**Product**
Left-hand bicycle trigger shifter for a front derailleur with three chainrings. It clicks into each gear and hangs on a flat handlebar.

**Who needs it, and why**
Bicycle makers fitting out mid-price trail and trekking bikes. Riders want to shift both ways without letting go of the grip, and to feel that one stroke is one gear.

**Must fit**
- Handlebar: 22.2 mm. Workshops tighten small clamps to 3 to 5 N m.
- Cable: 1.2 mm wire, head 4.4 mm across and 4.5 mm long; 4 mm casing with ferrules up to 6 mm.
- Derailleur: three positions, 9 to 10 mm of cable per step, up to 100 N of tension.

**Use**
- Every stroke shifts exactly one gear.
- Thumb: at most 60 degrees and 45 N at full cable tension.
- Index finger: at most 25 degrees and 15 N.
- Withstands 100 N from the thumb and 40 N from the finger against the end stops.
- At least 5 mm of cable adjustment by hand, which stays where it is set.
- A new cable goes in without opening the body.

**Size and mass**
- Body, without clamp, levers and cable adjuster: at most 48 mm front to back and 24 mm high.
- At most 120 g without cable.

**Environment and life**
- Rain, grit and road salt; no immersion.
- 50,000 shifts.

**Business**
- 300,000 a year.
- Factory cost at most 6 euros, assembled.

## Design

Directions are as seen from above. The post on which everything turns is the datum, and heights count from the joint between the two shells.

**1. What the cable asks of the spool**

The wire wraps at 15 mm radius. A step of 36 degrees takes up 15 × 0.628 = 9.4 mm, inside the derailleur's 9 to 10 mm. Full tension puts 100 × 15 = 1500 N mm on the spool. With the thumb 48 mm from the post, that is 31 N before friction and springs.

- At 10 mm radius, even a 9 mm step needs 52 degrees. With 18 degrees of free travel and overtravel the thumb would swing 70 degrees; the limit is 60.
- At 20 mm radius the thumb needs 42 N before friction, which leaves too little below 45 N. With the same socket, gap and walls the body would also grow to about 51 mm, past 48.

**2. Two levers and one post**

The thumb lever winds and the trigger releases. Both turn about the spool's post, in flat layers: base plate, spool, ratchet, support plate, carrier, trigger. Most layers are 1 to 1.5 mm plates, which keeps the body 21.2 mm high.

The thumb's 54 degrees are 13 of free travel, 36 of winding and 5 of overtravel, which helps the chain across. At rest a cam on the support plate holds the winding pawl 0.5 mm outside the tooth tips, so it can't block a release.

**3. Letting go of one gear, not two**

If the trigger only lifted a holding pawl, the cable could run out through every step. A second pawl must catch the ratchet on the way.

One rocker with two noses would be simpler, but it starts to withdraw one nose as soon as it moves the other in. I use two separate pawls:

- A slot in the trigger drives the catch pawl in during the first half of the 21 degree pull. The rest of the slot is an arc about the post, so the catch stays put.
- A cam on the trigger lifts the holding pawl through the whole pull. The ratchet runs back 16 degrees and is caught.
- When the trigger returns, the holding pawl drops in, the catch withdraws, and the last 20 degrees follow.

The holding pawl carries about 130 to 150 N. Its face is an arc about its own pin, so the finger works against friction and springs, not against the cable.

**4. A steel frame between bar and pawls**

The bracket could clamp through the housing, but plastic creeps under a screw. Instead, two steel standoffs rise from the base plate through the housing, and the bracket's foot is screwed down on their ends, metal on metal. The foot clears the housing roof by 0.2 mm and crushes six small pips, which hold the shell still.

The bracket is die-cast aluminium. Zinc would take the ring alone from about 13 to 32 g, more than the mass in hand before lugs and foot are counted.

The band round the bar is 4.5 mm thick. At 5 N m the bolt pulls about 5 / (0.2 × 0.005) = 5000 N. A band of 2.55 mm has a section of 32 mm², which gives 156 MPa, and about 200 with bending, against a proof stress of 160. At 4.5 mm the section is 57 mm² and the pull gives 88 MPa. Closing the 22.3 mm bore on the 22.2 mm bar adds 71,000 × 2.25 × (1/11.1 − 1/11.15) = 65 MPa of bending, 153 in all. A still thicker band gains almost nothing, because the bending grows with it.

**5. The hard push in top gear**

With all cable wound in, 100 N on the paddle gives 4800 N mm. A finger on the ratchet meets the catch pawl's eye 14.9 mm from the post, with 322 N. At its weakest section, 2.76 mm wide and 2.58 mm from the contact, bending is 322 × 2.58 / (1.5 × 2.76² / 6) = 436 MPa. The estimated peak is 630 MPa, still to be tested. The ratchet is therefore case-hardened steel.

**6. A straight way in for a new cable**

With the spool released, the port, the spool's socket and the adjuster lie on one line. The port's M6 thread has a 5 mm core, which passes the 4.4 mm head. Cones in spool, shells and adjuster lead the wire through. A plug closes the port.

The M6 adjuster has a spring that loads its thread for 8 mm of travel.

**7. Making 300,000 a year for 6 euros**

Cost rules out machining the main pieces from solid.

- **Stamped:** base plate (S355), support plate, ratchet and trigger arm (16MnCr5, case hardened), lever core (C45, hardened). Holes and webs stay near one sheet thickness or more.
- **Metal injection moulded:** holding and catch pawls, each in one piece with its stud; 16MnCr5, case hardened.
- **Pressed and sintered:** carrier and winding pawl, with straight walls. Turning and milling the carrier would cost more.
- **Cold headed:** post, frame pins, pawl pin, port plug and adjuster stem.
- **Injection moulded:** shells in PA6-GF30, with 1.6 mm walls and 1 degree of draft; spool and spring bush in acetal. Paddle, trigger pad and knob are PA6-GF30 moulded over their metal.
- **Die cast:** bracket in A380, then bored, drilled, tapped and painted.
- **Coiled:** five torsion springs in stainless 301 and the adjuster spring in 304.
- **Bought:** screws in black zinc flake against salt, standoffs, washer, slotted keeper pin and cable.

**8. Order of assembly**

1. Fix standoffs and post in the base plate. Hook in the spool spring, fit the spool, wind it up, and rivet the frame pins in behind its stop.
2. Fit the holding pawl with its spring, then ratchet and catch pawl. Press on the support plate.
3. Rivet the winding pawl and its spring to the carrier, slide it on, and drive in the keeper pin.
4. Add trigger, bush and both return springs. Grease.
5. Put on the housing, screw on the bracket, then the cover.
6. Key on the thumb lever and fix it with washer and screw.
7. Fit adjuster, clamp bolt, cable and plug.

**9. Check against the brief**

- **Handlebar:** met; 22.3 mm bore, with a gap of 2.3 mm at its narrowest.
- **Clamp torque:** to be tested at the top; at 5 N m the band carries an estimated 153 MPa with bending, against a proof stress of 160. A bore 0.05 mm wider adds 32 MPa, so its tolerance and the coated bolt's friction must be settled first.
- **Positions and cable travel:** met; three positions, 9.4 mm a step.
- **One gear per stroke:** to be tested. The catch is just over 0.8 mm inside the tips; with all play against it, an estimated 0.48 mm remains. The lifted holding nose clears the tips by 0.23 mm, and by only 0.02 mm with play. Above a friction of about 0.3 the catch may hang. If the nose drags, the trigger's cam must lift it further; if the catch hangs, its face must slope more.
- **Lever travel:** met; 54 and 21 degrees.
- **Thumb force:** to be tested; estimated 38 N greased, 43 N dry.
- **Finger force:** to be tested; estimated 7.5 N greased. Run dry, it misses with about 19 N, so the grease must last all 50,000 shifts; failing that, the holding pawl's face needs a low-friction coating.
- **Overload:** to be tested. The ratchet's tooth roots are the doubt, with up to 1140 MPa estimated in the hard case. Base plate and spool are estimated just under yield. These stresses, and the cover's where it stops the trigger at 40 N, have to be worked out before release; a thicker ratchet would relieve its teeth.
- **Adjustment:** travel met, with 8 mm under spring load. That it stays set on rough ground is to be tested.
- **Cable change:** met, with the spool released and the plug out. A 6 mm ferrule fits the adjuster's 6.1 mm socket.
- **Body:** met; 42.3 mm front to back, 21.2 mm high.
- **Mass:** estimated 110 g; to be weighed.
- **Weather and life:** to be tested. Shells, plug and a skirt over the trigger keep out dirt but aren't watertight. Carrier and winding pawl are only blackened, and need a better coating against salt.
- **Cost:** not costed. Stamping, sintering and moulding to shape serve it, but quotes must settle it.

Two points stay open. Levers worked together block each other, though by estimate nothing yields; the buyer has yet to say whether that will do. The trigger spring's hook sits shallow in its hole and relies on the cover's floor, so the trigger mustn't be pulled with the cover off. Assembly needs a fixture that holds it, not yet designed.

design.py (build123d, millimetres) builds the pieces and their assembly, and ends with product, the parts list, where each made piece names the folder of its shop programs. Its other words: bodies: what moves as one, the first standing still; joins: how the copies of a body hold; joints: a tree, each at 0 in the pose drawn; holds_by: the pair that keeps a setting, or hand, or load; stops: copies that meet at the end of a range; followers: pushed along until they touch; springs: their two ends; cables: drawn only; order: each copy with the way it comes from, and how far; show: about six seconds of the product at work; stands: false if it is held, hung or bolted down; mounted: what a wall, door or bench holds; comes_out: pulls right out; pushed: stays until it is moved on; part_of: the larger machine; yearly: how many are made in a year; spec: the ratings, loads, sizes and flows of such a product. Part 1 of 2:

FILE: design.py
"""Left-hand trigger shifter, three positions. The post is the z axis; heights count from the seam of the two shells."""
import math
from collections import namedtuple
from functools import cache

from build123d import *

LIFT = 26  # the seam above the paddle's lowest point
PLAY, FLOAT = 0.1, 0.3  # comes off each shaft; room at the ends and sides of what turns
UP = (Align.CENTER, Align.CENTER, Align.MIN)

# Shells
WALL, DRAFT, SEAM_EDGE = 1.6, 1, 0.3
SHELL_R, SIDE_X, BACK_Y, FRONT_ROOM = 20.3, 22, 31, 0.4
CROWN_AT, CROWN_Z, CROWN_R, CROWN_EDGE = (1, 5), 11.5, 260, 3
COVER_Z, DISH_Z, DISH_R = -6.7, -9.7, (14, 17.2)
SPRING_FLOOR, SPRING_SEAT_R = -8.6, 13.4  # inside the dish, which centres the lever's spring
CASE_SCREWS = [(-14.9, -17.1), (19.2, 9.5), (-14.4, 17)]
CASE_SCREW_D, CASE_SCREW_L, BOSS_R, BOSS_CORE, CORNER_R = 2.6, 14, 2.6, 8.9, 3.3
WINDOW_X, SILL_Z, SKIRT_Z = -11.5, -5.1, -2.9
PORT_X, PORT_Y, PORT_EDGE, PORT_SINK, PORT_DEPTH = (10.7, 19.3), (-20.3, -13.6), 1.1, 0.3, 8.3  # its front edge stops the trigger
OUTLET_D, OUTLET_Y = 10, (BACK_Y - 4.3, BACK_Y + 10)  # tapped M6 through, for the cable adjuster
FUNNEL_D, FUNNEL_L = 8.5, 2.5  # half in each shell, it leads a new cable into the adjuster

# Bracket
RING_AT, RING_R, BAR_SEAT = (35.4, 21.8), 15.65, 22.3  # seat for a 22.2 mm flat handlebar
RING_Y, RING_W, CAST_DRAFT = -10, 13, 1.5
SLIT, SLIT_TILT, BOLT_ARM, BOLT_SEAT = 2.6, 6, 15.7, 5.5
BOLT_D, BOLT_L, BOLT_CLEAR, LUG_NOSE = 5, 14, 5.5, 6.7
FOOT_X, FOOT_Y, FOOT_Z, FOOT_TOP, FOOT_SEAT = (2.5, 13.5), 10.5, 9.3, 14.5, 14
FOOT_SCREWS = [(7.5, RING_Y), (8, 5)]
STANDOFF_D, STANDOFF_L = 7.1, 6  # self-clinching M4; the foot is screwed down on their ends, metal on metal
STANDOFF_SEAT = FOOT_Z + 3
ROOF_Z, PIP_D, PIP_H, PIP_R = FOOT_Z - 0.2, 1.2, 0.4, 4.4  # the foot clears the housing's roof and crushes six pointed pips on it, drawn as crushed
FOOT_SOCKET = [(0, FOOT_Z), (STANDOFF_D / 2 + 0.2, FOOT_Z), (STANDOFF_D / 2 + 0.1, STANDOFF_SEAT), (0, STANDOFF_SEAT)]
FOOT_HOLE = [(0, STANDOFF_SEAT), (2.2, STANDOFF_SEAT), (2.3, FOOT_SEAT), (4, FOOT_SEAT), (4.2, FOOT_SEAT + 4), (4.2, 50), (0, 50)]
RING_SIDE = [((21.8, 8.6), 0.9), ((24.6, 7.2), -1.9), (RING_AT, RING_R), ((14, 24.9), 1.5), ((14.5, 12), 2)]  # (centre, radius) of each round
FOOT_SIDE = [((FOOT_X[0] + 1, 9), 1), ((19, 9), 1), ((19, 18), 1), ((17.8, 18), 0.9), ((8, 24.5), -10), ((FOOT_X[0] + 2, FOOT_TOP - 2), 2)]
POCKET_X, POCKET_DEPTH = 15, 6
FIN, FIN_T = [(23.8, 30.5), (24.4, 39.7), (28.3, 39.8), (38.5, 33.7), (30, 33)], 3.2

# Cable: 1.2 mm shift wire with a 4.4 x 4.5 head, in 4 mm casing with a 6 mm ferrule
WRAP_R, CABLE_Z, CABLE_D, HEAD_D, HEAD_L, HEAD_SEAT, FERRULE_D = 15, 3.5, 1.2, 4.4, 4.5, 2.5, 6
CABLE_PULL = 100  # newtons, from the derailleur's spring
THREAD_D, TAP_D, PLUG_D, PLUG_H, PLUG_L, PLUG_TURN = 6, 5, 6.5, 1.8, 6.3, 28  # the plug bears no load and ends clear of the spool
STEM_L, STEM_AF, STEM_HEAD, STEM_SOCKET, STEM_BORE, LEAD_IN = 19, 8, 7, 5, 2.5, (4.2, 2.6)  # lead-ins of stem and spool
KNOB_D, KNOB_FLOOR, ADJUSTER_GAP, ADJUSTER_FREE = 12.5, 1.2, 5, 13
ADJUSTER_COIL_D, ADJUSTER_WIRE = 8.6, 0.7

# The stack on the post, from the top: undersides and thicknesses
PLATE, SUPPORT_T = 1.5, 1
BASE_Z = STANDOFF_SEAT - STANDOFF_L
SPOOL_Z, SPOOL_TOP, RATCHET_Z, SUPPORT_Z, CARRIER_Z, TRIGGER_Z, CORE_Z = 1.4, 5.8, -0.4, -1.5, -3.1, -4.7, -13.1
POST_D, KNURL_D, JOURNAL_D, JOURNAL_PLAY, JOURNAL_END, POST_TAIL, POST_SINK = 9, 7.5, 7, 0.12, -8.4, 5, 6.6
KEEPER_D, KEEPER_L, KEEPER_WALL, KEEPER_Y, KEEPER_Z = 1.5, 8, 0.3, 3.6, -6  # a spring pin across the carrier's hub runs in a groove of the post
HUB_D, TENON, BUSH_R = 12.5, 6, 7.8
TAB_ANGLE, TAB_R, TAB_W = -15, 10.1, 6  # bent down from the support plate: it anchors both return springs, and both levers rest on it
PIN_R, PIN_ANGLES, PIN_D, ARBOR_D, COLLAR_D, STOP_Z = 15.2, (161, 254), 3, 4, 5, 3.6
HARD_PLAY = 0.15  # comes off the frame pins and the carrier's hub: they and what turns on them are hardened, and not ground
RIVET_RIM, RIVET_H, SPRING_HOLE, CORED_HOLE = 0.6, 0.7, 1.5, 1.2
SCREW_D, SCREW_L, STACK_SCREW_L, SCREW_CORE, WASHER_T = 4, 6, 5, 3.3, 0.8

# Ratchet and pawls, angles anticlockwise from +x. All that slides is greased with a synthetic grease that suits plastics
STEP, CAUGHT, OVERTRAVEL, LOST_MOTION, PULL = 36, 20, 5, 13, 21
ROOT_R, TIP_R, TOOTH_EDGE, NOSE_R, RAMP, FIRST_TOOTH = 9.7, 11.7, 0.4, 0.3, 19, 48
SPIGOT_D, DOGS, DOG_W, KEY_W, DOG_R = 12, 6, 2.6, 3.6, 8.2  # one dog is wider, so that the ratchet fits one way only
SPOOL_RIM, FLANGE_R, GROOVE_START, GROOVE_ARC, GROOVE_W = 11.8, 16.2, 7, 100, 1.5
SOCKET_R, SOCKET_L, SEAT_WALL, LIP_Z = 18.3, 3, 4, 2.5  # the cable's head stands out of its socket, over the ratchet's finger
FEED_R, FEED_REACH, FEED_LIFT, FEED_EYE, FEED_T, PAWL_PIN_L, PAWL_PIN_HEAD = 19.5, 48, 9.5, 3.6, 2.6, 4.7, 5.5
EYE_R, STUD_R, STUD_ANGLES, STUD_D, STUD_RIM = 3.1, 14.5, (128, 211), 3, 2.5  # each pawl's stud, with its nose in the teeth
HOLD_DEPTH, HOLD_RIM, ROCK = 1.6, 2.6, 10.4
CATCH_ANGLE, CATCH_DEPTH, CATCH_SLOPE, CATCH_CURVE, CATCH_ROCK = 222, 1.3, 14, 0.4, 11.5
STROKE, SPOOL_TURN, HOLD_ANGLE = LOST_MOTION + STEP + OVERTRAVEL, 2 * STEP + OVERTRAVEL + 1, FIRST_TOOTH + 2 * STEP
TEETH = [*(FIRST_TOOTH + k * STEP for k in range(5)), CATCH_ANGLE + CAUGHT, CATCH_ANGLE + CAUGHT + STEP]
NOSE_AT, NOSE_ANGLE = ROOT_R + 0.15 + NOSE_R, FIRST_TOOTH + LOST_MOTION
FEED_ANGLE = NOSE_ANGLE + FEED_REACH

# Levers. Each point of a rim runs to the same point of the flat middle on either side (top, keel or dish).
# The paddle's hollow side leads; the thumb pushes on its smooth far side, beyond the end of the arm and its core
LEVER_ANGLE, ARM_Z, PADDLE_Y, HUB_R, HUB_TOP, KEY_HOLE = -35, -11.6, -3, 9.5, -10.1, 3
ARM_RIM = [(-11, 0), (-7.8, -7.8), (0, -11), (7.5, -9), (13.5, -5.9), (19, -3.6), (25, -2.8), (33, -2.6), (41, -2),
           (34, 1.4), (26, 4.2), (17, 7), (9, 9.3), (0, 11), (-7.8, 7.8)]
ARM_TOP = [(-10, 0), (-7, -7), (0, -10), (6.8, -8), (12, -5.3), (15.5, -3.7), (19, -2.8), (25, -2.4), (31, -2),
           (28, -0.5), (22, 1.5), (14.5, 4.5), (8, 7.8), (0, 10), (-7, 7)]
ARM_KEEL = [(3, 0), (3.8, -1.8), (5.8, -3), (8.5, -3.6), (12, -3.8), (15.5, -3.2), (19, -2.8), (24, -2.5), (28, -2),
            (25, -1), (20, 0), (13.5, 1.2), (9, 2.2), (5.8, 2.6), (3.8, 1.8)]
PADDLE_RIM = [(15.5, -13.5), (17.5, -11), (20, -9.3), (25, -8.2), (35.5, -6.9), (47, -5.4), (57, -4.4), (61.5, -4.8), (63.7, -8),
              (64.2, -13), (62.7, -19.3), (58.5, -23.3), (50, -25.5), (40.5, -25.9), (35.5, -24), (29, -20.4), (23, -17.9), (18.5, -16.7)]
PADDLE_DISH = [(21, -14), (21.4, -12.8), (22.7, -11.8), (26.5, -11), (36, -10), (47, -8.5), (55.5, -7.4), (58.7, -7.6), (60.1, -9.7),
               (60.3, -13.5), (59.3, -18.3), (56.5, -21), (49.5, -23.2), (41.5, -23.6), (37, -22), (30, -18.6), (24.5, -16.3), (21.8, -15.2)]
ARM_X, UPRIGHT_Y, TONGUE_X, TONGUE_Z = (-7, 4.2), -26.5, 0.3, 7.4  # the trigger arm
BEND_R = 2.3  # the least that this steel bears
BLADE_Y, BLADE_SWEEP = UPRIGHT_Y - 2.5, 1.3  # the blade leaves the sleeve and sweeps toward the grip
BLADE_RIM = [(-0.9, 11.2), (0, 15.7), (1.9, 19.9), (3.7, 21.7), (6, 21.6), (7.6, 20.2), (8.3, 16.5), (8.6, 12), (9.9, 8.8),
             (11.4, 6.3), (11.7, 2.5), (11.2, -0.9), (8.3, -1.5), (6.2, 0.4), (3.1, 2.7), (0, 4.5), (-0.9, 7.5)]
BLADE_DISH = [(1.2, 11.5), (1.9, 15.5), (3.3, 19.2), (4.3, 20.3), (5.5, 20.3), (6.3, 19.2), (6.8, 16.2), (7, 11.6), (8.4, 8.2),
              (9.8, 5.6), (10.1, 2.5), (9.9, 0.1), (8.4, -0.3), (7, 1.6), (5, 5.6), (3, 8), (1.7, 9.6)]
SLEEVE, SLEEVE_T = [(-8, 4), (1.6, 4), (1.6, 9.4), (-8, 8.3)], 4.2  # 1 mm of plastic round the arm's edge
SLEEVE_SEAM = [(-3.6, 9), (-3.3, 6), (-2.2, 4)]


def polar(radius, angle, aside=0):
    return Vector(radius, aside).rotate(Axis.Z, angle)


def half_angle(radius):
    """Half of what a round of this radius on a frame pin covers, seen from the post."""
    return math.degrees(math.asin(radius / PIN_R))


def swung(point, pivot, angle):
    return pivot + (point - pivot).rotate(Axis.Z, angle)


CENTRE, PINS, FEED_AT = Vector(), [polar(PIN_R, a) for a in PIN_ANGLES], polar(FEED_R, FEED_ANGLE)
STUDS = [polar(STUD_R, STUD_ANGLES[0]), swung(polar(STUD_R, STUD_ANGLES[1]), PINS[1], CATCH_ROCK)]  # at rest
KEEPER_PLACE = Pos(0, KEEPER_Y, KEEPER_Z) * Rot(0, 90, 0)
RING_PLACE = Pos(RING_AT[0], RING_Y, RING_AT[1]) * Rot(90, 0, 0)
BOLT_PLACE = Pos(RING_AT[0], RING_Y, RING_AT[1]) * Rot(0, -SLIT_TILT, 0) * Pos(-BOLT_ARM, 0, 0)  # in the middle of the slit

# Torsion springs, from the lower end to the upper: a hook, a leg, the coil (wrap < 0: left-handed), a leg, a hook
# The lower hook of a spring "on_tab" lies flat, outward or inward, and is snapped round the support plate's tab
# The lever's spring has no arbor to keep it there, so its hook is a half circle with a "barb" behind the tab
# The holding spring's hook goes round its pawl's back in the same way; the barb under the pawl keeps the leg from riding up
Coil = namedtuple("Coil", "at z wire radius start wrap legs hooks preload on_tab barb", defaults=[False, 0])
SPOOL_COIL = Coil(CENTRE, 3.2, 0.7, 9.3, 60, 1290, (1, 1), (-1.6, 1.7), 70)
LEVER_COIL = Coil(CENTRE, -8.1, 1, 12.3, TAB_ANGLE, -985, (TAB_W / 2 - 0.4, 1.2), (-2.8, 3.6), 50, True, 0.5)
TRIGGER_COIL = Coil(CENTRE, -8.05, 1.1, 8.7, TAB_ANGLE, 860, (TAB_W / 2 + 0.55, 1.3), (2.2, 2), 45, True)
HOLD_COIL = Coil(PINS[0], 1.5, 0.5, 2.9, 5, -1098, (6.3, 6), (-2.3, 4.4), 45, barb=1)
FEED_COIL = Coil(FEED_AT, 1.5, 0.5, 2.4, 175, 840, (3.6, 4), (-4.4, -3.1), 40)
COIL_GAP = 0.05


def coil_end(coil, upper):
    """Where a leg leaves the coil, where it turns into its hook, and the hook's tip, about the spring's own origin."""
    angle, rise = coil.start + upper * coil.wrap, (0, 0, upper * abs(coil.wrap) / 360 * (coil.wire + COIL_GAP))
    knee = polar(coil.radius, angle, math.copysign(coil.legs[upper], coil.wrap if upper else -coil.wrap)) + rise
    way = polar(1, angle) if coil.on_tab and not upper else Vector(0, 0, 1)
    return polar(coil.radius, angle) + rise, knee, knee + way * coil.hooks[upper]


def hook(coil, upper):
    tip = coil_end(coil, upper)[2]
    return coil.at + (tip.X, tip.Y)


def hook_hole(coil, upper, d=SPRING_HOLE):
    """The middle of the hole on whose wall that hook presses."""
    way = (hook(coil, upper) - coil.at).normalized().rotate(Axis.Z, math.copysign(90, coil.wrap if upper else -coil.wrap))
    return hook(coil, upper) + way * (d - coil.wire) / 2


def belt(*wheels):
    """The face inside a belt that runs anticlockwise round wheels (centre, radius); a negative radius makes a hollow."""
    wheels, edges = [(Vector(c), r) for c, r in wheels], []
    pairs = list(zip(wheels, wheels[1:] + wheels[:1]))
    normals = [math.degrees(math.atan2((b - a).Y, (b - a).X) - math.acos(round((ra - rb) / (b - a).length, 12))) for (a, ra), (b, rb) in pairs]
    for k, ((a, ra), (b, rb)) in enumerate(pairs):
        turn = (normals[k] - normals[k - 1]) % 360 - 360 * (ra < 0)
        edges.append(Edge.make_three_point_arc(*(a + polar(ra, normals[k] - turn * share) for share in (1, 0.5, 0))))
        leaves, lands = a + polar(ra, normals[k]), b + polar(rb, normals[k])
        if (lands - leaves).length > 1e-6:
            edges.append(Edge.make_line(leaves, lands))
    return Face(Wire(edges))


def wheel_on(wheel, toward, radius):
    """A wheel that touches another one, on the side toward a point: from within, or from without if it is a hollow."""
    return wheel[0] + (toward - wheel[0]).normalized() * (wheel[1] - radius), radius


def sector(radius, start, end):
    points = [polar(radius, a) for a in (start, (start + end) / 2, end)]
    return Face(Wire([Edge.make_three_point_arc(*points), Edge.make_line(points[2], CENTRE), Edge.make_line(CENTRE, points[0])]))


def cushion(place, rim, *sides):
    """A pad with a smooth rim. Each of its two sides, (middle, profile), curves from the rim to a flat middle
    along a Bezier profile of (share of the way, height); place(x, y, height) sets it in space."""
    rim, count, faces = [Vector(p) for p in rim], len(rim), []
    chord = [(rim[(k + 1) % count] - rim[k]).length for k in range(count)]

    def span(ring, k):
        a, b, c, d = (ring[(k + i) % count] for i in (-1, 0, 1, 2))
        return [b, b + (c - a) * chord[k] / 3 / (chord[k - 1] + chord[k]), c - (d - b) * chord[k] / 3 / (chord[k] + chord[(k + 1) % count]), c]

    for middle, profile in sides:
        rings = [[place(*(a + (Vector(b) - a) * share + (0, 0, height))) for a, b in zip(rim, middle)] for share, height in [(0, 0), *profile]]
        faces += [Face.make_bezier_surface([span(ring, k) for ring in rings]) for k in range(count)]
        faces.append(Face(Wire([Edge.make_bezier(*span(rings[-1], k)) for k in range(count)])))
    return Solid(Shell(faces))


def turned(profile):
    """A round piece about z from its half section (r, z)."""
    with BuildPart() as piece:
        with BuildSketch(Plane.XZ):
            Polygon(*profile, align=None)
        revolve(axis=Axis.Z)
    return piece.part


def across(y, z=CABLE_Z):
    """The plane square to the cable, facing the outlet."""
    return Plane((WRAP_R, y, z), x_dir=(1, 0, 0), z_dir=(0, 1, 0))


# ---- Bracket and shells

def bolt_sink():
    """Upright, so that one slide cores it with the screw seats; its floor is square to the bolt."""
    seat = Plane(BOLT_PLACE).offset(BOLT_SEAT)
    with BuildPart() as sink:
        with Locations(seat.origin - (0.1, 0, 1)):
            Cone(4.4, 5.4, 30, align=UP)
        split(bisect_by=seat)
    return sink.part


def lug_pocket():
    """Cores the lower lug from below."""
    with BuildPart() as pocket:
        with BuildSketch(Plane.XY.offset(FOOT_Z)):
            with Locations((POCKET_X, RING_Y)):
                RectangleRounded(4.5, RING_W - 4, 1.5)
        extrude(amount=POCKET_DEPTH, taper=2 * CAST_DRAFT)
        fillet(pocket.edges().group_by(Axis.Z)[-1], 1)
    return pocket.part


def bracket_body():
    """The bracket before its seat is bored and its lugs are drilled."""
    with BuildPart() as bracket:
        with BuildSketch(Plane.XZ.offset(-RING_Y)):
            add(belt(*RING_SIDE))
        extrude(amount=RING_W / 2, both=True, taper=CAST_DRAFT)
        fillet(bracket.edges().group_by(Axis.Y)[0] + bracket.edges().group_by(Axis.Y)[-1], 0.6)
        with BuildSketch(Plane(BOLT_PLACE)):  # the lugs' round nose
            with Locations((-0.2, 0)):
                Circle(LUG_NOSE)
            with Locations((-1.5, 0)):
                Rectangle(60, 20, align=(Align.MIN, Align.CENTER))
        extrude(amount=30, both=True, mode=Mode.INTERSECT)
        with BuildSketch(Plane.XZ.offset(-RING_Y)):  # the foot rises into the lower lug
            add(belt(*FOOT_SIDE))
        extrude(amount=RING_W / 2, both=True, taper=CAST_DRAFT)
        with BuildSketch(Plane.XZ.offset(-RING_Y)):  # flange for the second screw
            with Locations((sum(FOOT_X) / 2, FOOT_TOP)):
                RectangleRounded(FOOT_X[1] - FOOT_X[0], 8, 2, align=(Align.CENTER, Align.MAX))
        extrude(amount=RING_Y - FOOT_Y, taper=CAST_DRAFT)
        with BuildSketch(Plane.XZ.offset(-RING_Y)) as fin:
            Polygon(*FIN[::-1], align=None)
            fillet(fin.vertices().sort_by(Axis.Y)[-2:], 2.2)
        extrude(amount=FIN_T / 2, both=True, taper=CAST_DRAFT)
        with Locations((SIDE_X + PLAY, 0, FOOT_Z)):
            Box(30, 50, 10, align=(Align.MAX, Align.CENTER, Align.MAX), mode=Mode.SUBTRACT)
        for side in (90, -90):
            with BuildSketch(Plane(BOLT_PLACE * Rot(side, 0, 0) * Pos(0, 0, RING_W / 2 + 1))):
                Rectangle(18, SLIT + 0.2)
            extrude(amount=-RING_W / 2 - 1, taper=2, mode=Mode.SUBTRACT)
        add(lug_pocket(), mode=Mode.SUBTRACT)
        add(bolt_sink(), mode=Mode.SUBTRACT)
        with Locations(*FOOT_SCREWS):
            add([turned(FOOT_SOCKET), turned(FOOT_HOLE)], mode=Mode.SUBTRACT)
    return bracket.part


def make_bracket():
    with BuildPart() as bracket:
        add(bracket_body())
        with Locations(RING_PLACE):
            Hole(BAR_SEAT / 2)
        with Locations(BOLT_PLACE):
            Hole(BOLT_D / 2)
            Cylinder(BOLT_CLEAR / 2, BOLT_SEAT, align=UP, mode=Mode.SUBTRACT)
    return bracket.part


def outline(inset=0):
    """Both shells at the seam."""
    wheels = [((SIDE_X - CORNER_R, -11.5), CORNER_R), ((SIDE_X - CORNER_R, BACK_Y - CORNER_R), CORNER_R), ((-4, BACK_Y - 13.5), 13.5),
              (CENTRE, SHELL_R), (CASE_SCREWS[0], CORNER_R), ((0, -FRONT_ROOM), SHELL_R)]
    return belt(*[(c, r - inset) for c, r in wheels])


def crowned(inset):
    with BuildPart() as body:
        extrude(outline(inset), CROWN_Z + 1, taper=DRAFT)
        with Locations(Pos(*CROWN_AT, CROWN_Z - CROWN_R) * Rot(90, 0, 0)):
            Sphere(CROWN_R - inset, mode=Mode.INTERSECT)
        fillet(body.faces().filter_by(GeomType.SPHERE).edges(), CROWN_EDGE - inset)
    return body.part


def foot_print(grow):
    with BuildSketch() as shape:
        with Locations((FOOT_X[0] - grow, -SHELL_R - 2)):
            RectangleRounded(FOOT_X[1] - FOOT_X[0] + 2 * grow, SHELL_R + 2 + FOOT_Y + grow, grow, align=Align.MIN)
            Rectangle(SIDE_X + grow, SHELL_R + 2 + RING_Y + RING_W / 2 + grow, align=Align.MIN)
    return shape.sketch


def port_plan(grow=0):
    with BuildSketch() as shape:
        with Locations((PORT_X[0] - grow, PORT_Y[0] - 10 * grow)):
            RectangleRounded(PORT_X[1] - PORT_X[0] + 2 * grow, PORT_Y[1] - PORT_Y[0] + 11 * grow, PORT_EDGE + grow, align=Align.MIN)
    return shape.sketch


def outlet(grow=0):
    return across(OUTLET_Y[0]).location * Cone(OUTLET_D / 2 + grow, OUTLET_D / 2 + grow - 0.25, OUTLET_Y[1] - OUTLET_Y[0], align=UP, mode=Mode.PRIVATE)


def funnel():
    return across(OUTLET_Y[0] - FUNNEL_L).location * Cone(FUNNEL_D / 2, TAP_D / 2, FUNNEL_L, align=UP, mode=Mode.PRIVATE)

def make_housing(bore=THREAD_D, pip=FOOT_Z - ROOF_Z):
    with BuildPart() as room:
        add(crowned(WALL))
        extrude(Pos(0, 0, BASE_Z + PLATE) * foot_print(WALL), 5, mode=Mode.SUBTRACT)
        with Locations(*CASE_SCREWS):
            Cone(BOSS_R, BOSS_R + 0.2, CROWN_Z, align=UP, mode=Mode.SUBTRACT)
        with BuildSketch():  # ties the outlet to crown and side
            with Locations((WRAP_R - OUTLET_D / 2 - 0.5, OUTLET_Y[0])):
                RectangleRounded(2 * OUTLET_D, OUTLET_D, 1, align=Align.MIN)
        extrude(amount=CROWN_Z, taper=-DRAFT, mode=Mode.SUBTRACT)
        with BuildSketch(Plane.XY.offset(CABLE_Z)):  # the funnel's upper half
            with Locations((WRAP_R - OUTLET_D / 2 - 0.8, OUTLET_Y[0] - FUNNEL_L + 0.1)):
                RectangleRounded(2 * OUTLET_D, 2 * FUNNEL_L, 0.6, align=Align.MIN)
        extrude(amount=CROWN_Z, taper=-DRAFT, mode=Mode.SUBTRACT)
    with BuildPart() as skirt:  # closes the trigger's window above the arm
        extrude(outline(0.6), -SKIRT_Z, dir=(0, 0, -1))
        extrude(outline(WALL), -SKIRT_Z, dir=(0, 0, -1), mode=Mode.SUBTRACT)
        with Locations((WINDOW_X + 0.2, 0)):
            Box(PORT_X[0] - WINDOW_X - 0.4, 30, 10, align=(Align.MIN, Align.MAX, Align.CENTER), mode=Mode.INTERSECT)
    with BuildPart() as housing:
        add(crowned(0))
        chamfer(housing.faces().sort_by(Axis.Z)[0].edges(), SEAM_EDGE)
        add(room.part, mode=Mode.SUBTRACT)
        add(outlet())
        add(skirt.part)
        add(funnel(), mode=Mode.SUBTRACT)
        extrude(Pos(0, 0, ROOF_Z) * foot_print(0.3), 5, mode=Mode.SUBTRACT)
        extrude(port_plan(0.3), CROWN_Z, taper=DRAFT, mode=Mode.SUBTRACT)
        with Locations(*[(x, y, ROOF_Z) for x, y in FOOT_SCREWS]):
            Hole((STANDOFF_D + PLAY) / 2, WALL)
            with PolarLocations(PIP_R, 3, 60):
                Cone(PIP_D / 2, PIP_D / 2 * (1 - pip / PIP_H), pip, align=UP)
        with Locations(*CASE_SCREWS):
            Cone(0.42 * CASE_SCREW_D, 0.38 * CASE_SCREW_D, BOSS_CORE, align=UP, mode=Mode.SUBTRACT)
        with Locations(across(OUTLET_Y[1]).location):
            Hole(bore / 2, OUTLET_Y[1] - OUTLET_Y[0] + 1)
    return housing.part


def dished(inset):
    with BuildPart() as body:
        extrude(outline(inset), -COVER_Z - inset, dir=(0, 0, -1), taper=DRAFT)
        fillet(body.faces().sort_by(Axis.Z)[0].edges(), 0.4)
        with Locations((0, 0, DISH_Z + inset)):
            Cone(DISH_R[0] - 0.4 * inset, DISH_R[1] - 0.4 * inset, COVER_Z - DISH_Z, align=UP)
    return body.part


def port_pocket():
    """Cores the port's block from below."""
    with BuildPart() as pocket:
        with Locations((sum(PORT_X) / 2, sum(PORT_Y) / 2, COVER_Z)):
            Cone(2, 1.9, CABLE_Z - THREAD_D / 2 - WALL - COVER_Z, align=UP)
    return pocket.part


def window_plan():
    """The trigger's window, at its sill."""
    with BuildSketch(Plane.XY.offset(SILL_Z)) as shape:
        with Locations((WINDOW_X, -10)):
            Rectangle(PORT_X[0] + 1 - WINDOW_X, SHELL_R, align=(Align.MIN, Align.MAX))
    return shape.sketch


def make_cover(bore=THREAD_D):
    with BuildPart() as port:
        extrude(port_plan(), FOOT_Z - 0.2, taper=DRAFT)
        extrude(port_plan(), -COVER_Z, dir=(0, 0, -1), taper=DRAFT)
        with Locations((0, 0, COVER_Z)):
            Cone(SHELL_R - WALL - 0.1, SHELL_R - WALL + 0.2, FOOT_Z - COVER_Z, align=UP, mode=Mode.SUBTRACT)
    with BuildPart() as rib:  # the funnel's lower half
        for top, width in ((CABLE_Z - PLAY, FUNNEL_D + 1), (0, FUNNEL_D + 2.5)):  # below the seam it runs into the wall
            with BuildSketch(Plane.XY.offset(top)):
                with Locations((WRAP_R - FUNNEL_D / 2 - 0.3, OUTLET_Y[0] - FUNNEL_L + 0.1)):
                    RectangleRounded(width, FUNNEL_L - 0.5, 0.6, align=Align.MIN)
            extrude(amount=COVER_Z + 1 - top, taper=-DRAFT / 2)
        add(funnel(), mode=Mode.SUBTRACT)
    with BuildPart() as cover:
        add(dished(0))
        chamfer(cover.faces().sort_by(Axis.Z)[-1].edges(), SEAM_EDGE)
        add(dished(WALL), mode=Mode.SUBTRACT)
        extrude(window_plan(), -SILL_Z, taper=-DRAFT, mode=Mode.SUBTRACT)
        add(outlet(0.2), mode=Mode.SUBTRACT)
        add([port.part, rib.part])
        add(port_pocket(), mode=Mode.SUBTRACT)
        with Locations(*[(x, y, COVER_Z + 1) for x, y in CASE_SCREWS]):
            Cone(BOSS_R, BOSS_R - 0.1, -COVER_Z - 1, align=UP)
        with Locations((0, 0, SPRING_FLOOR)):
            Cone(SPRING_SEAT_R, SPRING_SEAT_R + 0.3, 1, align=UP, mode=Mode.SUBTRACT)
        Hole(HUB_D / 2 + 2 * FLOAT, -DISH_Z)
        with Locations(*CASE_SCREWS):
            Hole(CASE_SCREW_D / 2 + 0.15, -COVER_Z)
        with Locations(across(PORT_Y[0]).location):
            Cylinder(PLUG_D / 2 + 0.15, 2 * PORT_SINK, mode=Mode.SUBTRACT)
            Cylinder(bore / 2, PORT_DEPTH, align=UP, mode=Mode.SUBTRACT)
    return cover.part


# ---- The fixed frame

@cache
def base_plan():
    with BuildSketch() as plan:
        add(belt((FOOT_SCREWS[0], 6), (FOOT_SCREWS[1], 6), (PINS[0], 3), (hook_hole(HOLD_COIL, 1), 3), (PINS[1], 3)))
        with Locations(*PINS):
            Circle(PIN_D / 2, mode=Mode.SUBTRACT)
        with Locations(*FOOT_SCREWS):
            Circle(STANDOFF_D / 2, mode=Mode.SUBTRACT)
        with Locations(*[hook_hole(coil, 1) for coil in (SPOOL_COIL, HOLD_COIL)]):
            Circle(SPRING_HOLE / 2, mode=Mode.SUBTRACT)
    return plan.face()


def make_base_plate():
    with BuildPart() as plate:
        extrude(base_plan(), PLATE)
        with Locations((0, 0, PLATE)):
            CounterSinkHole(POST_TAIL / 2, POST_SINK / 2, counter_sink_angle=90)
    return plate.part


def stepped(*steps):
    """The half section of a shank that hangs from z = 0, from its end upward: (diameter, length) of each step, from the top."""
    profile, z = [], 0
    for d, length in steps:
        profile += [(d / 2, z), (d / 2, z - length)]
        z -= length
    return [(0, z), *profile[::-1]]


PAWL_TOP, GROOVE_D = RATCHET_Z + PLATE, 2 * KEEPER_Y - KEEPER_D - PLAY
POST_SHANK = stepped((POST_D - PLAY, BASE_Z - SUPPORT_Z - SUPPORT_T), (KNURL_D + PLAY, SUPPORT_T), (JOURNAL_D - JOURNAL_PLAY, SUPPORT_Z - JOURNAL_END))
POST_KNURL, POST_GROOVE = (SUPPORT_Z - BASE_Z, SUPPORT_Z + SUPPORT_T - BASE_Z), [KEEPER_Z - BASE_Z + way * (KEEPER_D + PLAY) / 2 for way in (-1, 1)]
POST_RIVET = [(POST_TAIL / 2, 0), (POST_TAIL / 2, PLATE - (POST_SINK - POST_TAIL) / 2), (POST_SINK / 2, PLATE), (0, PLATE)]
PIN_RIVET = [(PIN_D / 2, 0), (PIN_D / 2, PLATE), (PIN_D / 2 + RIVET_RIM, PLATE), ((PIN_D + RIVET_RIM) / 2, PLATE + RIVET_H), (0, PLATE + RIVET_H)]
FRAME_PIN_SHANK = stepped((COLLAR_D, BASE_Z - PAWL_TOP - PLAY), (PIN_D - HARD_PLAY, PAWL_TOP + PLAY - CARRIER_Z - FLOAT))  # the collar keeps the pawl flat
PAWL_PIN_SHANK = stepped((ARBOR_D - PLAY, PAWL_PIN_L), (PAWL_PIN_HEAD, 0.8))


def make_post(tail=POST_RIVET):
    with BuildPart() as post:
        add(turned(POST_SHANK + tail))
        with BuildSketch(Plane.XY.offset(POST_GROOVE[0])):
            Circle(POST_D / 2)
            Circle(GROOVE_D / 2, mode=Mode.SUBTRACT)
        extrude(amount=POST_GROOVE[1] - POST_GROOVE[0], mode=Mode.SUBTRACT)
    return post.part


def make_frame_pin(tail=PIN_RIVET):
    return turned(FRAME_PIN_SHANK + tail)


def make_pawl_pin(tail=PIN_RIVET):
    return turned(PAWL_PIN_SHANK + tail)


FEED_NOSE = polar(NOSE_AT, NOSE_ANGLE, NOSE_R)
TAB_BEND, TAB_END = 1.5 * SUPPORT_T, SPRING_FLOOR + 0.15
TAB_ROOT, TAB_L = TAB_R - TAB_BEND, SUPPORT_Z - TAB_BEND - TAB_END


def by_tab(along, aside):
    return polar(along, TAB_ANGLE, aside)


@cache
def support_plan():
    """Pressed on the post's knurl up to its shoulder, it ties the post to the frame pins; its cam holds the winding pawl out of the teeth."""
    disc, cam, side = TAB_ROOT - 0.9, swung(FEED_NOSE, FEED_AT, FEED_LIFT).length - NOSE_R, TAB_W / 2
    with BuildSketch() as plan:
        add(belt((by_tab(TAB_ROOT - 0.2, -side - 0.8), -0.8), (by_tab(TAB_R, 1 - side), 1), (by_tab(TAB_R, side - 1), 1),
                 (by_tab(TAB_ROOT - 0.2, side + 0.8), -0.8), (CENTRE, disc), (polar(disc + 2.05, FIRST_TOOTH - 10), -2),
                 (polar(cam - 0.6, NOSE_ANGLE - 1), 0.6), (polar(cam - 1, NOSE_ANGLE + 4), 1), (polar(12.5, NOSE_ANGLE + 40), -4),
                 (PINS[0], EYE_R), (polar(18, STUD_ANGLES[1]), -6), (PINS[1], EYE_R)))
        with Locations(Pos(by_tab(TAB_ROOT, 0)) * Rot(0, 0, TAB_ANGLE)):
            Rectangle(5, TAB_W + 1, align=(Align.MIN, Align.CENTER), mode=Mode.SUBTRACT)
        Circle(KNURL_D / 2, mode=Mode.SUBTRACT)
        with Locations(*PINS):
            Circle((PIN_D - HARD_PLAY + PLAY) / 2, mode=Mode.SUBTRACT)
    return plan.face()


def make_support_plate():
    with BuildPart() as plate:
        extrude(support_plan(), SUPPORT_T)
        root = plate.faces().sort_by_distance(by_tab(TAB_R, 0) + (0, 0, SUPPORT_T / 2))[0]
        revolve(root, Axis(by_tab(TAB_ROOT, 0) - (0, 0, TAB_BEND), by_tab(0, 1)), 90)
        extrude(plate.faces().sort_by(Axis.Z)[0], TAB_L)
    return plate.part


# ---- Spool, ratchet and pawls

def cable_groove(depth=5):
    with BuildPart() as groove:
        with BuildSketch(Plane.XZ.rotated((0, 0, GROOVE_START))):
            with Locations((WRAP_R - CABLE_D / 2, CABLE_Z)):
                Trapezoid(GROOVE_W + 2 * depth * math.tan(math.radians(3)), depth, 87, rotation=90, align=(Align.CENTER, Align.MAX))
        revolve(axis=Axis.Z, revolution_arc=GROOVE_ARC)
        with Locations((WRAP_R + 1.3, HEAD_SEAT + SEAT_WALL)):  # a bridge closes it before the socket
            Box(depth, 10, 20, align=(Align.MIN, Align.MAX, Align.CENTER), mode=Mode.SUBTRACT)
    return groove.part


def spring_room():
    with BuildSketch() as shape:
        Circle(SPOOL_RIM - 1.6)
        add(sector(WRAP_R - 2.6, 28, GROOVE_ARC - 10))
    return shape.sketch


def dog_plan(play):
    """The spool's spigot and dogs, or the hole for them in the ratchet."""
    with BuildSketch() as shape:
        Circle((SPIGOT_D - play) / 2)
        with PolarLocations(DOG_R - play, DOGS):
            RectangleRounded(5, DOG_W - play, 0.8, align=(Align.MAX, Align.CENTER))
        with Locations((DOG_R - play, 0)):
            RectangleRounded(5, KEY_W - play, 0.8, align=(Align.MAX, Align.CENTER))
    return shape.sketch


def socket_lead_in():
    return across(HEAD_SEAT).location * Cone(LEAD_IN[1] / 2, GROOVE_W / 2 + PLAY, 1.5, align=UP, mode=Mode.PRIVATE)


def make_spool():
    """Its long bore is the bearing, also for the ratchet."""
    with BuildPart() as spool:
        with BuildSketch(Plane.XY.offset(SPOOL_Z)):
            Circle(SPOOL_RIM)
            add(sector(FLANGE_R, 0, GROOVE_ARC))
            add(sector(SPOOL_RIM + 0.7, -15, 0))  # backs the socket
        extrude(amount=SPOOL_TOP - SPOOL_Z)
        with BuildSketch(Plane.XY.offset(STOP_Z)):  # rests on a frame pin when all cable is out
            add(sector(FLANGE_R, GROOVE_ARC + 15, PIN_ANGLES[0] - half_angle(COLLAR_D / 2)))
        extrude(amount=SPOOL_TOP - STOP_Z)
        with BuildSketch():  # socket for the cable's head
            with Locations((SPOOL_RIM - 1, HEAD_SEAT - SOCKET_L)):
                Rectangle(10, SOCKET_L + SEAT_WALL, align=Align.MIN)
            Circle(SOCKET_R, mode=Mode.INTERSECT)
        extrude(amount=SPOOL_TOP)
        extrude(Pos(0, 0, SPOOL_TOP) * spring_room(), -3, mode=Mode.SUBTRACT)
        with Locations((0, 0, PAWL_TOP)):
            Cylinder(POST_D / 2 + 1.8, BASE_Z - FLOAT - PAWL_TOP, align=UP)
            Cylinder(DOG_R + 0.2, 1, align=UP)
        extrude(Pos(0, 0, PAWL_TOP) * dog_plan(PLAY), PLAY - PLATE)
        Hole((POST_D + PLAY) / 2)
        with Locations(hook_hole(SPOOL_COIL, 0, CORED_HOLE)):
            Hole(CORED_HOLE / 2)
        with BuildSketch(across(HEAD_SEAT)):
            with Locations((0, -2)):
                SlotCenterToCenter(4, HEAD_D + FLOAT, rotation=90)
            with Locations((0, CABLE_Z - LIP_Z)):  # its outer side is only a low lip
                Rectangle(HEAD_D, HEAD_D, align=(Align.MIN, Align.MAX))
        extrude(amount=-HEAD_L - 1, mode=Mode.SUBTRACT)
        add([cable_groove(), socket_lead_in()], mode=Mode.SUBTRACT)
    return spool.part


@cache
def ratchet_plan():
    """Two teeth are pushed, three held and two caught; the finger meets the catch pawl's eye in top gear."""
    wheels, finger = [], PIN_ANGLES[1] + half_angle(EYE_R) + SPOOL_TURN
    for face in TEETH:
        wheels += [(CENTRE, ROOT_R), (polar(ROOT_R + 0.8, face - RAMP), -0.8), (polar(TIP_R - TOOTH_EDGE, face, -TOOTH_EDGE), TOOTH_EDGE),
                   (polar(ROOT_R + TOOTH_EDGE, face, TOOTH_EDGE), -TOOTH_EDGE)]
    wheels += [(CENTRE, ROOT_R), (polar(PIN_R - 0.4, finger, -6), -6), (polar(PIN_R + 0.4, finger, 0.8), 0.8), (polar(PIN_R + 0.4, finger, 1.2), 0.8),
               ((SPOOL_RIM - 0.5, HEAD_SEAT - SOCKET_L + 1.2), -1.5)]
    with BuildSketch() as plan:
        add(belt(*wheels))
        add(dog_plan(0), mode=Mode.SUBTRACT)
    return plan.face()


def make_ratchet():
    with BuildPart() as ratchet:
        extrude(ratchet_plan(), PLATE)
    return ratchet.part


def pawl_plan(pivot, bore, wheels, turn=0):
    with BuildSketch() as plan:
        add(belt(*[((c - pivot).rotate(Axis.Z, turn), r) for c, r in wheels]))
        Circle(bore / 2, mode=Mode.SUBTRACT)
    return plan.face()


def studded_pawl(k, wheels, turn=0):
    """A pawl on frame pin k, whose stud reaches down to the trigger arm."""
    with BuildPart() as pawl:
        extrude(pawl_plan(PINS[k], PIN_D, wheels, turn), PLATE)
        with BuildSketch():
            with Locations(STUDS[k] - PINS[k]):
                Circle(STUD_D / 2)
        extrude(amount=TRIGGER_Z + PLAY - RATCHET_Z)
        fillet(pawl.edges().filter_by(lambda edge: edge.is_closed and (edge.arc_center - STUDS[k] + PINS[k]).length < PLAY), 0.5)
    return pawl.part


def pawl_nose(pivot, angle, depth, slope=0, share=1):
    """Tip, face and throat of a nose that stops a tooth at this angle. The tooth pushes at a slope past the pivot;
    the face is an arc whose centre lies a share of the way there."""
    tooth = polar(TIP_R - TOOTH_EDGE, angle, -TOOTH_EDGE)
    reach = (pivot - tooth).rotate(Axis.Z, -slope) * share
    face, outward = (tooth + reach, reach.length - TOOTH_EDGE - PLAY / 2), reach.normalized().rotate(Axis.Z, -90)
    flank = depth - TOOTH_EDGE * (1 - math.sin(math.radians(slope))) - NOSE_R
    return [wheel_on(face, tooth - outward * flank, NOSE_R), face, wheel_on(face, tooth + outward * 0.3, -0.6)]


def make_holding_pawl():
    """Its face is an arc about its pin, which takes the whole load: the trigger works against friction only."""
    return studded_pawl(0, [*pawl_nose(PINS[0], HOLD_ANGLE, HOLD_DEPTH), (STUDS[0], HOLD_RIM), (PINS[0], EYE_R), (polar(TIP_R - 1.6, HOLD_ANGLE + 17), -2)])


def make_catch_pawl():
    """Stops the ratchet half a step on. Its face slopes by about the friction angle, so that it hardly loads the trigger,
    and more toward the nose, so that the tooth helps it out."""
    return studded_pawl(1, [*pawl_nose(PINS[1], CATCH_ANGLE, CATCH_DEPTH, CATCH_SLOPE, CATCH_CURVE), (polar(STUD_R, STUD_ANGLES[1]), STUD_RIM),
                            (PINS[1], EYE_R), (polar(TIP_R - 1.1, CATCH_ANGLE + 15), -1.5)], CATCH_ROCK)


def make_winding_pawl():
    wheels = [(FEED_NOSE, NOSE_R), (polar(14, NOSE_ANGLE, 1.5), 1.5), (FEED_AT, FEED_EYE), (polar(11.5, NOSE_ANGLE + 15), -1)]
    with BuildPart() as pawl:
        extrude(pawl_plan(FEED_AT, ARBOR_D, wheels, FEED_LIFT), FEED_T)
        with Locations(hook_hole(FEED_COIL, 1) - FEED_AT):
            Hole(SPRING_HOLE / 2)
    return pawl.part


BORE_FLOOR, TENON_END = JOURNAL_END - FLOAT - CARRIER_Z, CORE_Z + PLAY - CARRIER_Z


def carrier_body():
    """The carrier as sintered. Its ear swings from the tab to a frame pin; the lever's core is keyed by the tenon and clamped on its shoulders."""
    disc, stop = TAB_ROOT, PIN_ANGLES[1] + half_angle((PIN_D - HARD_PLAY) / 2) + STROKE
    holes = [hook_hole(LEVER_COIL, 1), hook_hole(FEED_COIL, 0)]
    with BuildPart() as carrier:
        with BuildSketch():
            add(belt((CENTRE, disc), (polar(disc + 1.55, TAB_ANGLE + STROKE + 15), -1.5), *[(hole, 2.3) for hole in holes], (FEED_AT, FEED_EYE),
                     (polar(STUD_R, STUD_ANGLES[0] + 3), -3), (CENTRE, disc), (polar(PIN_R - 0.3, stop, -5), -5), (polar(PIN_R + 0.6, stop, 1), 1),
                     (by_tab(PIN_R - 1, -TAB_W / 2 - 1), 1), (by_tab(disc + 0.2, 0.5 - TAB_W / 2), -0.5)))
            with Locations(*holes):
                Circle(SPRING_HOLE / 2, mode=Mode.SUBTRACT)
            with Locations(FEED_AT):
                Circle(PIN_D / 2, mode=Mode.SUBTRACT)
        extrude(amount=PLATE)
        with BuildSketch():
            Circle((HUB_D - HARD_PLAY) / 2)
        extrude(amount=CORE_Z + PLATE - CARRIER_Z)
        with BuildSketch():
            Circle((HUB_D - HARD_PLAY) / 2)
            Rectangle(HUB_D, TENON - PLAY, rotation=LEVER_ANGLE, mode=Mode.INTERSECT)
        extrude(amount=TENON_END)
        with Locations((0, 0, PLATE)):
            Hole(JOURNAL_D / 2, PLATE - BORE_FLOOR)
    return carrier.part


def make_carrier():
    with BuildPart() as carrier:
        add(carrier_body())
        Hole(SCREW_D / 2)
        with Locations(Pos(0, 0, -CARRIER_Z) * KEEPER_PLACE):
            Hole(KEEPER_D / 2)
    return carrier.part


def make_spring_bush():
    """Arbor of the trigger's spring and the trigger's lower seat; it shuts in the keeper pin and covers the gap round the hub."""
    bore, height = (HUB_D + PLAY) / 2, TRIGGER_Z - 0.2 - SPRING_FLOOR
    return turned([(bore, 0), (BUSH_R, 0), (BUSH_R - 0.05, height), (bore + 0.05, height)])


def torsion_spring(coil):
    (start, knee, tip), upper = coil_end(coil, 0), coil_end(coil, 1)
    heading = (knee - (start if coil.barb else tip)).normalized()
    end = tip - heading * coil.barb
    with BuildPart() as spring:
        with BuildLine() as path:
            if coil.barb:
                Line(end, tip)
                TangentArc(tip, knee, tangent=heading)
                Line(knee, start)
            else:
                FilletPolyline(tip, knee, start, radius=coil.wire)
            add(Edge.make_helix(coil.wire + COIL_GAP, upper[0].Z, coil.radius, lefthand=coil.wrap < 0).rotate(Axis.Z, coil.start))
            FilletPolyline(*upper, radius=coil.wire)
        with BuildSketch(Plane(end, z_dir=heading)):
            Circle(coil.wire / 2)
        sweep(path=path.wire())
    return spring.part


def make_spool_spring():
    return torsion_spring(SPOOL_COIL)


def make_lever_spring():
    return torsion_spring(LEVER_COIL)

def make_trigger_spring():
    return torsion_spring(TRIGGER_COIL)


def make_holding_spring():
    return torsion_spring(HOLD_COIL)


def make_winding_spring():
    return torsion_spring(FEED_COIL)


# ---- Levers

@cache
def core_plan():
    with BuildSketch() as plan:
        add(belt((CENTRE, 9.3), ((18.5, -14), -11.6), ((32, -1.1), 1.2)))
        RectangleRounded(HUB_D, TENON, 0.8, mode=Mode.SUBTRACT)
        with Locations((11.5, 0)):
            Circle(KEY_HOLE / 2, mode=Mode.SUBTRACT)
    return plan.face()


def make_lever_core():
    with BuildPart() as core:
        extrude(core_plan(), PLATE)
    return core.part


def make_thumb_lever():
    level, upright = lambda x, y, h: Vector(x, y, ARM_Z + h), lambda x, z, h: Vector(x, PADDLE_Y - h, z)
    with BuildPart() as lever:
        add(cushion(level, ARM_RIM, (ARM_KEEL, [(0, -2.5), (0.3, -4.1), (1, -5)]), (ARM_TOP, [(0, 0.8), (0.3, 1.2), (1, 1.3)])))
        add(cushion(upright, PADDLE_RIM, (PADDLE_DISH, [(0.02, -1.3), (0.4, -2.2), (1, -2.4)]), (PADDLE_DISH, [(0.02, 1.4), (0.4, 3), (0.75, 1.2), (1, 0.5)])))
        with Locations((0, 0, ARM_Z)):
            Cylinder(HUB_R, HUB_TOP - ARM_Z, align=UP)
        with Locations((0, 0, CORE_Z)):
            add(make_lever_core(), mode=Mode.SUBTRACT)
            Cylinder(HUB_D / 2 + 0.5, 5, align=UP, mode=Mode.SUBTRACT)
        with Locations((0, 0, CORE_Z - 5)):  # room for the stack screw
            Cone(5, 4.8, 5, align=UP, mode=Mode.SUBTRACT)
    return lever.part


BEND_Y = UPRIGHT_Y + BEND_R


def lifting_cam():
    """Wheels of the cam that lifts the holding pawl's stud evenly through the whole pull."""
    path = [swung(STUDS[0], PINS[0], share * ROCK).rotate(Axis.Z, -share * PULL) for share in (1.1, 1, 0.5, 0, -0.1)]
    arc = Edge.make_three_point_arc(*path[1:4])
    cam = (arc.arc_center, arc.radius - STUD_D / 2)
    return [wheel_on(cam, path[0], 1), cam, wheel_on(cam, path[-1], -2.5)]


SLOT_END = polar(STUD_R, STUD_ANGLES[1] - PULL - 1)


def catch_slot():
    """Drives the catch pawl's stud in during the first half of the pull, before the holding pawl lets go, and out again.
    Beyond its knee it is an arc about the post, so that the finger never winds the cable."""
    half, bend = (STUD_D + PLAY) / 2, 2.3
    knee = polar(STUD_R + bend, STUD_ANGLES[1] - PULL / 2)
    return belt((SLOT_END, half), (CENTRE, STUD_R + half), (knee, half - bend), (STUDS[1], half), (knee, bend + half), (CENTRE, half - STUD_R))


@cache
def trigger_plan():
    """The flat part of the trigger arm, up to its bend. A heel rests on the tab; a notch in the arm meets the port's edge."""
    disc, rail = TAB_R - 0.9, STUD_D / 2 + PLATE + PLAY
    port_edge = Vector(PORT_X[0] + PORT_EDGE, PORT_Y[0] + PORT_EDGE).rotate(Axis.Z, -PULL)
    with BuildSketch() as plan:
        add(belt((CENTRE, disc), (by_tab(disc + 0.2, TAB_W / 2 - 0.5), -0.5), (by_tab(TAB_R + SUPPORT_T, TAB_W / 2 + 0.8), 0.8), (CENTRE, disc),
                 (polar(disc + 2.05, 85), -2), *lifting_cam(), (SLOT_END, rail), (STUDS[1], rail), ((ARM_X[0] - 3, -17), -3),
                 ((ARM_X[0] + 1, -30), 1), ((ARM_X[1] - 1, -30), 1), ((ARM_X[1] - 1, BEND_Y + 0.05), 1), (port_edge, 0.05 - PORT_EDGE),
                 ((ARM_X[1] + 3, -10), -3)))
        add(catch_slot(), mode=Mode.SUBTRACT)
        with Locations((0, BEND_Y)):
            Rectangle(20, 20, align=(Align.CENTER, Align.MAX), mode=Mode.SUBTRACT)
        Circle(HUB_D / 2, mode=Mode.SUBTRACT)
        with Locations(hook_hole(TRIGGER_COIL, 1)):
            Circle(SPRING_HOLE / 2, mode=Mode.SUBTRACT)
    return plan.face()


@cache
def upright_plan():
    """The trigger arm above its bend (x, z), with the tongue and hole that key the pad."""
    (left, right), foot = ARM_X, TRIGGER_Z + PLATE + BEND_R
    with BuildSketch() as plan:
        Polygon((left, foot), (right, foot), (right, 1.8), (TONGUE_X, 4), (TONGUE_X, TONGUE_Z), (left, TONGUE_Z), align=None)
        fillet(plan.vertices().sort_by(Axis.Y)[2:], 0.8)
        with Locations(((left + TONGUE_X) / 2, TONGUE_Z - 2.3)):
            Circle(SPRING_HOLE / 2, mode=Mode.SUBTRACT)
    return plan.face()


def make_trigger_arm():
    with BuildPart() as arm:
        extrude(Pos(0, 0, TRIGGER_Z) * trigger_plan(), PLATE)
        revolve(arm.faces().sort_by(Axis.Y)[0], Axis((0, BEND_Y, TRIGGER_Z + PLATE + BEND_R), (-1, 0, 0)), 90)
        extrude(Plane.XZ.offset(-UPRIGHT_Y) * upright_plan(), PLATE, dir=(0, -1, 0))
    return arm.part


def make_trigger_pad():
    swept = lambda x, z, h: Vector(x, BLADE_Y - BLADE_SWEEP * x - h, z)
    with BuildPart() as pad:
        with BuildSketch(Plane.XZ.offset(PLATE / 2 - UPRIGHT_Y)):
            Polygon(*SLEEVE, align=None)
        extrude(amount=SLEEVE_T / 2, both=True)
        fillet(pad.edges(), 0.9)
        add(cushion(swept, BLADE_RIM, (BLADE_DISH, [(0.03, -2.2), (0.4, -3.6), (1, -3.8)]), (BLADE_DISH, [(0.03, 2), (0.4, 3.2), (0.75, 1.5), (1, 1)])))
        fillet(pad.edges(Select.NEW), 1)
        with BuildSketch(Plane.XZ.offset((PLATE + SLEEVE_T) / 2 - UPRIGHT_Y)):  # a fine seam crosses the sleeve
            with BuildLine():
                ThreePointArc(*SLEEVE_SEAM)
            trace(line_width=0.3)
        extrude(amount=-0.2, mode=Mode.SUBTRACT)
        add(make_trigger_arm(), mode=Mode.SUBTRACT)
    return pad.part


# ---- Plug and cable adjuster

def cross(span, width):
    with BuildSketch() as shape:
        Rectangle(span, width)
        Rectangle(width, span)
    return shape.face()


PLUG_HEAD = [(PLUG_D / 2, 0), (PLUG_D / 2, 0.7), (2.8, 1.35), (2, 1.7), (0, PLUG_H)]
PLUG_CROSS, PLUG_RECESS = (4.6, 0.9), 1.6


def make_port_plug():
    with BuildPart() as plug:
        add(turned([(0, -PLUG_L), (TAP_D / 2, -PLUG_L), (THREAD_D / 2, 0.5 - PLUG_L), (THREAD_D / 2, 0), *PLUG_HEAD]))
        extrude(Pos(0, 0, PLUG_H - PLUG_RECESS) * cross(*PLUG_CROSS), PLUG_RECESS, mode=Mode.SUBTRACT)
    return plug.part


def make_adjuster_stem():
    with BuildPart() as stem:
        extrude(hexagon(STEM_AF), STEM_HEAD)
        with BuildSketch():
            Circle(THREAD_D / 2)
        extrude(amount=-STEM_L)
        with Locations((0, 0, STEM_HEAD)):
            CounterBoreHole(STEM_BORE / 2, (FERRULE_D + PLAY) / 2, STEM_SOCKET)
        chamfer(stem.edges().group_by(Axis.Z)[0].sort_by(SortBy.RADIUS)[0], (LEAD_IN[0] - STEM_BORE) / 2)
    return stem.part


def make_adjuster_knob():
    with BuildPart() as knob:
        with BuildSketch(Plane.XY.offset(-KNOB_FLOOR)):
            add(belt(*[wheel for a in range(0, 360, 30) for wheel in ((polar(KNOB_D / 2 - 0.7, a), 0.7), (polar(KNOB_D / 2 + 0.2, a + 15), -0.7))]))
        extrude(amount=KNOB_FLOOR + STEM_HEAD + 1, taper=DRAFT)
        extrude(hexagon(STEM_AF), STEM_HEAD, mode=Mode.SUBTRACT)
        Cylinder(FERRULE_D / 2 + 0.3, STEM_HEAD + 1, align=UP, mode=Mode.SUBTRACT)
        Hole(THREAD_D / 2, KNOB_FLOOR)
    return knob.part


def make_adjuster_spring():  # the room that its coils take
    outer, inner = ADJUSTER_COIL_D / 2, ADJUSTER_COIL_D / 2 - ADJUSTER_WIRE
    return turned([(inner, 0), (outer, 0), (outer, ADJUSTER_GAP), (inner, ADJUSTER_GAP)])


# ---- Bought

def screw(d, length, head, recess, depth, point=(0.12, 0.38)):
    with BuildPart() as piece:
        add(turned([(0, -length), (point[1] * d, -length), (d / 2, point[0] * d - length), (d / 2, 0), *head]))
        extrude(Pos(0, 0, head[-1][1] - depth) * recess, depth, mode=Mode.SUBTRACT)
    return piece.part


def hexagon(flats):
    return Face(Wire.make_polygon([polar(flats / math.sqrt(3), a) for a in range(0, 360, 60)]))


def make_clamp_bolt():
    return screw(BOLT_D, BOLT_L, [(4.25, 0), (4.25, 4.5), (3.85, 5), (0, 5)], hexagon(4), 2.75)


def make_button_screw(length):
    return screw(SCREW_D, length, [(3.8, 0), (3.8, 0.33), (3.45, 0.9), (2.6, 1.7), (1.55, 2.2), (0, 2.2)], hexagon(2.5), 1.3)


def make_cover_screw():
    return screw(CASE_SCREW_D, CASE_SCREW_L, [(2.45, 0), (2.45, 1.25), (1.65, 2.15), (0, 2.15)], cross(2.7, 0.6), 1.3, (0.8, 0.1))


def make_standoff():  # its clinched head, flush with the plate's underside, is left off
    return turned([(SCREW_D / 2, 0), (STANDOFF_D / 2, 0), (STANDOFF_D / 2, STANDOFF_L), (SCREW_D / 2, STANDOFF_L)])


def make_washer():
    return turned([(2.15, 0), (4.5, 0), (4.5, WASHER_T), (2.15, WASHER_T)])


def make_keeper_pin():
    with BuildPart() as pin:
        Cylinder(KEEPER_D / 2, KEEPER_L)
        chamfer(pin.edges().filter_by(GeomType.CIRCLE), KEEPER_WALL / 2)
        Hole(KEEPER_D / 2 - KEEPER_WALL)
        Box(0.2, KEEPER_D, KEEPER_L, align=(Align.CENTER, Align.MIN, Align.CENTER), mode=Mode.SUBTRACT)
    return pin.part


def make_cable_head():
    return turned([(0, -HEAD_L), (HEAD_D / 2, -HEAD_L), (HEAD_D / 2, 0), (0, 0)])


def at(z, point=(0, 0)):
    """A point of the product: z from the seam."""
    x, y = tuple(point)[:2]
    return [x, y, LIFT + z]


ADJUSTER_Y = OUTLET_Y[1] + ADJUSTER_GAP + KNOB_FLOOR
STACK_END = CORE_Z - WASHER_T
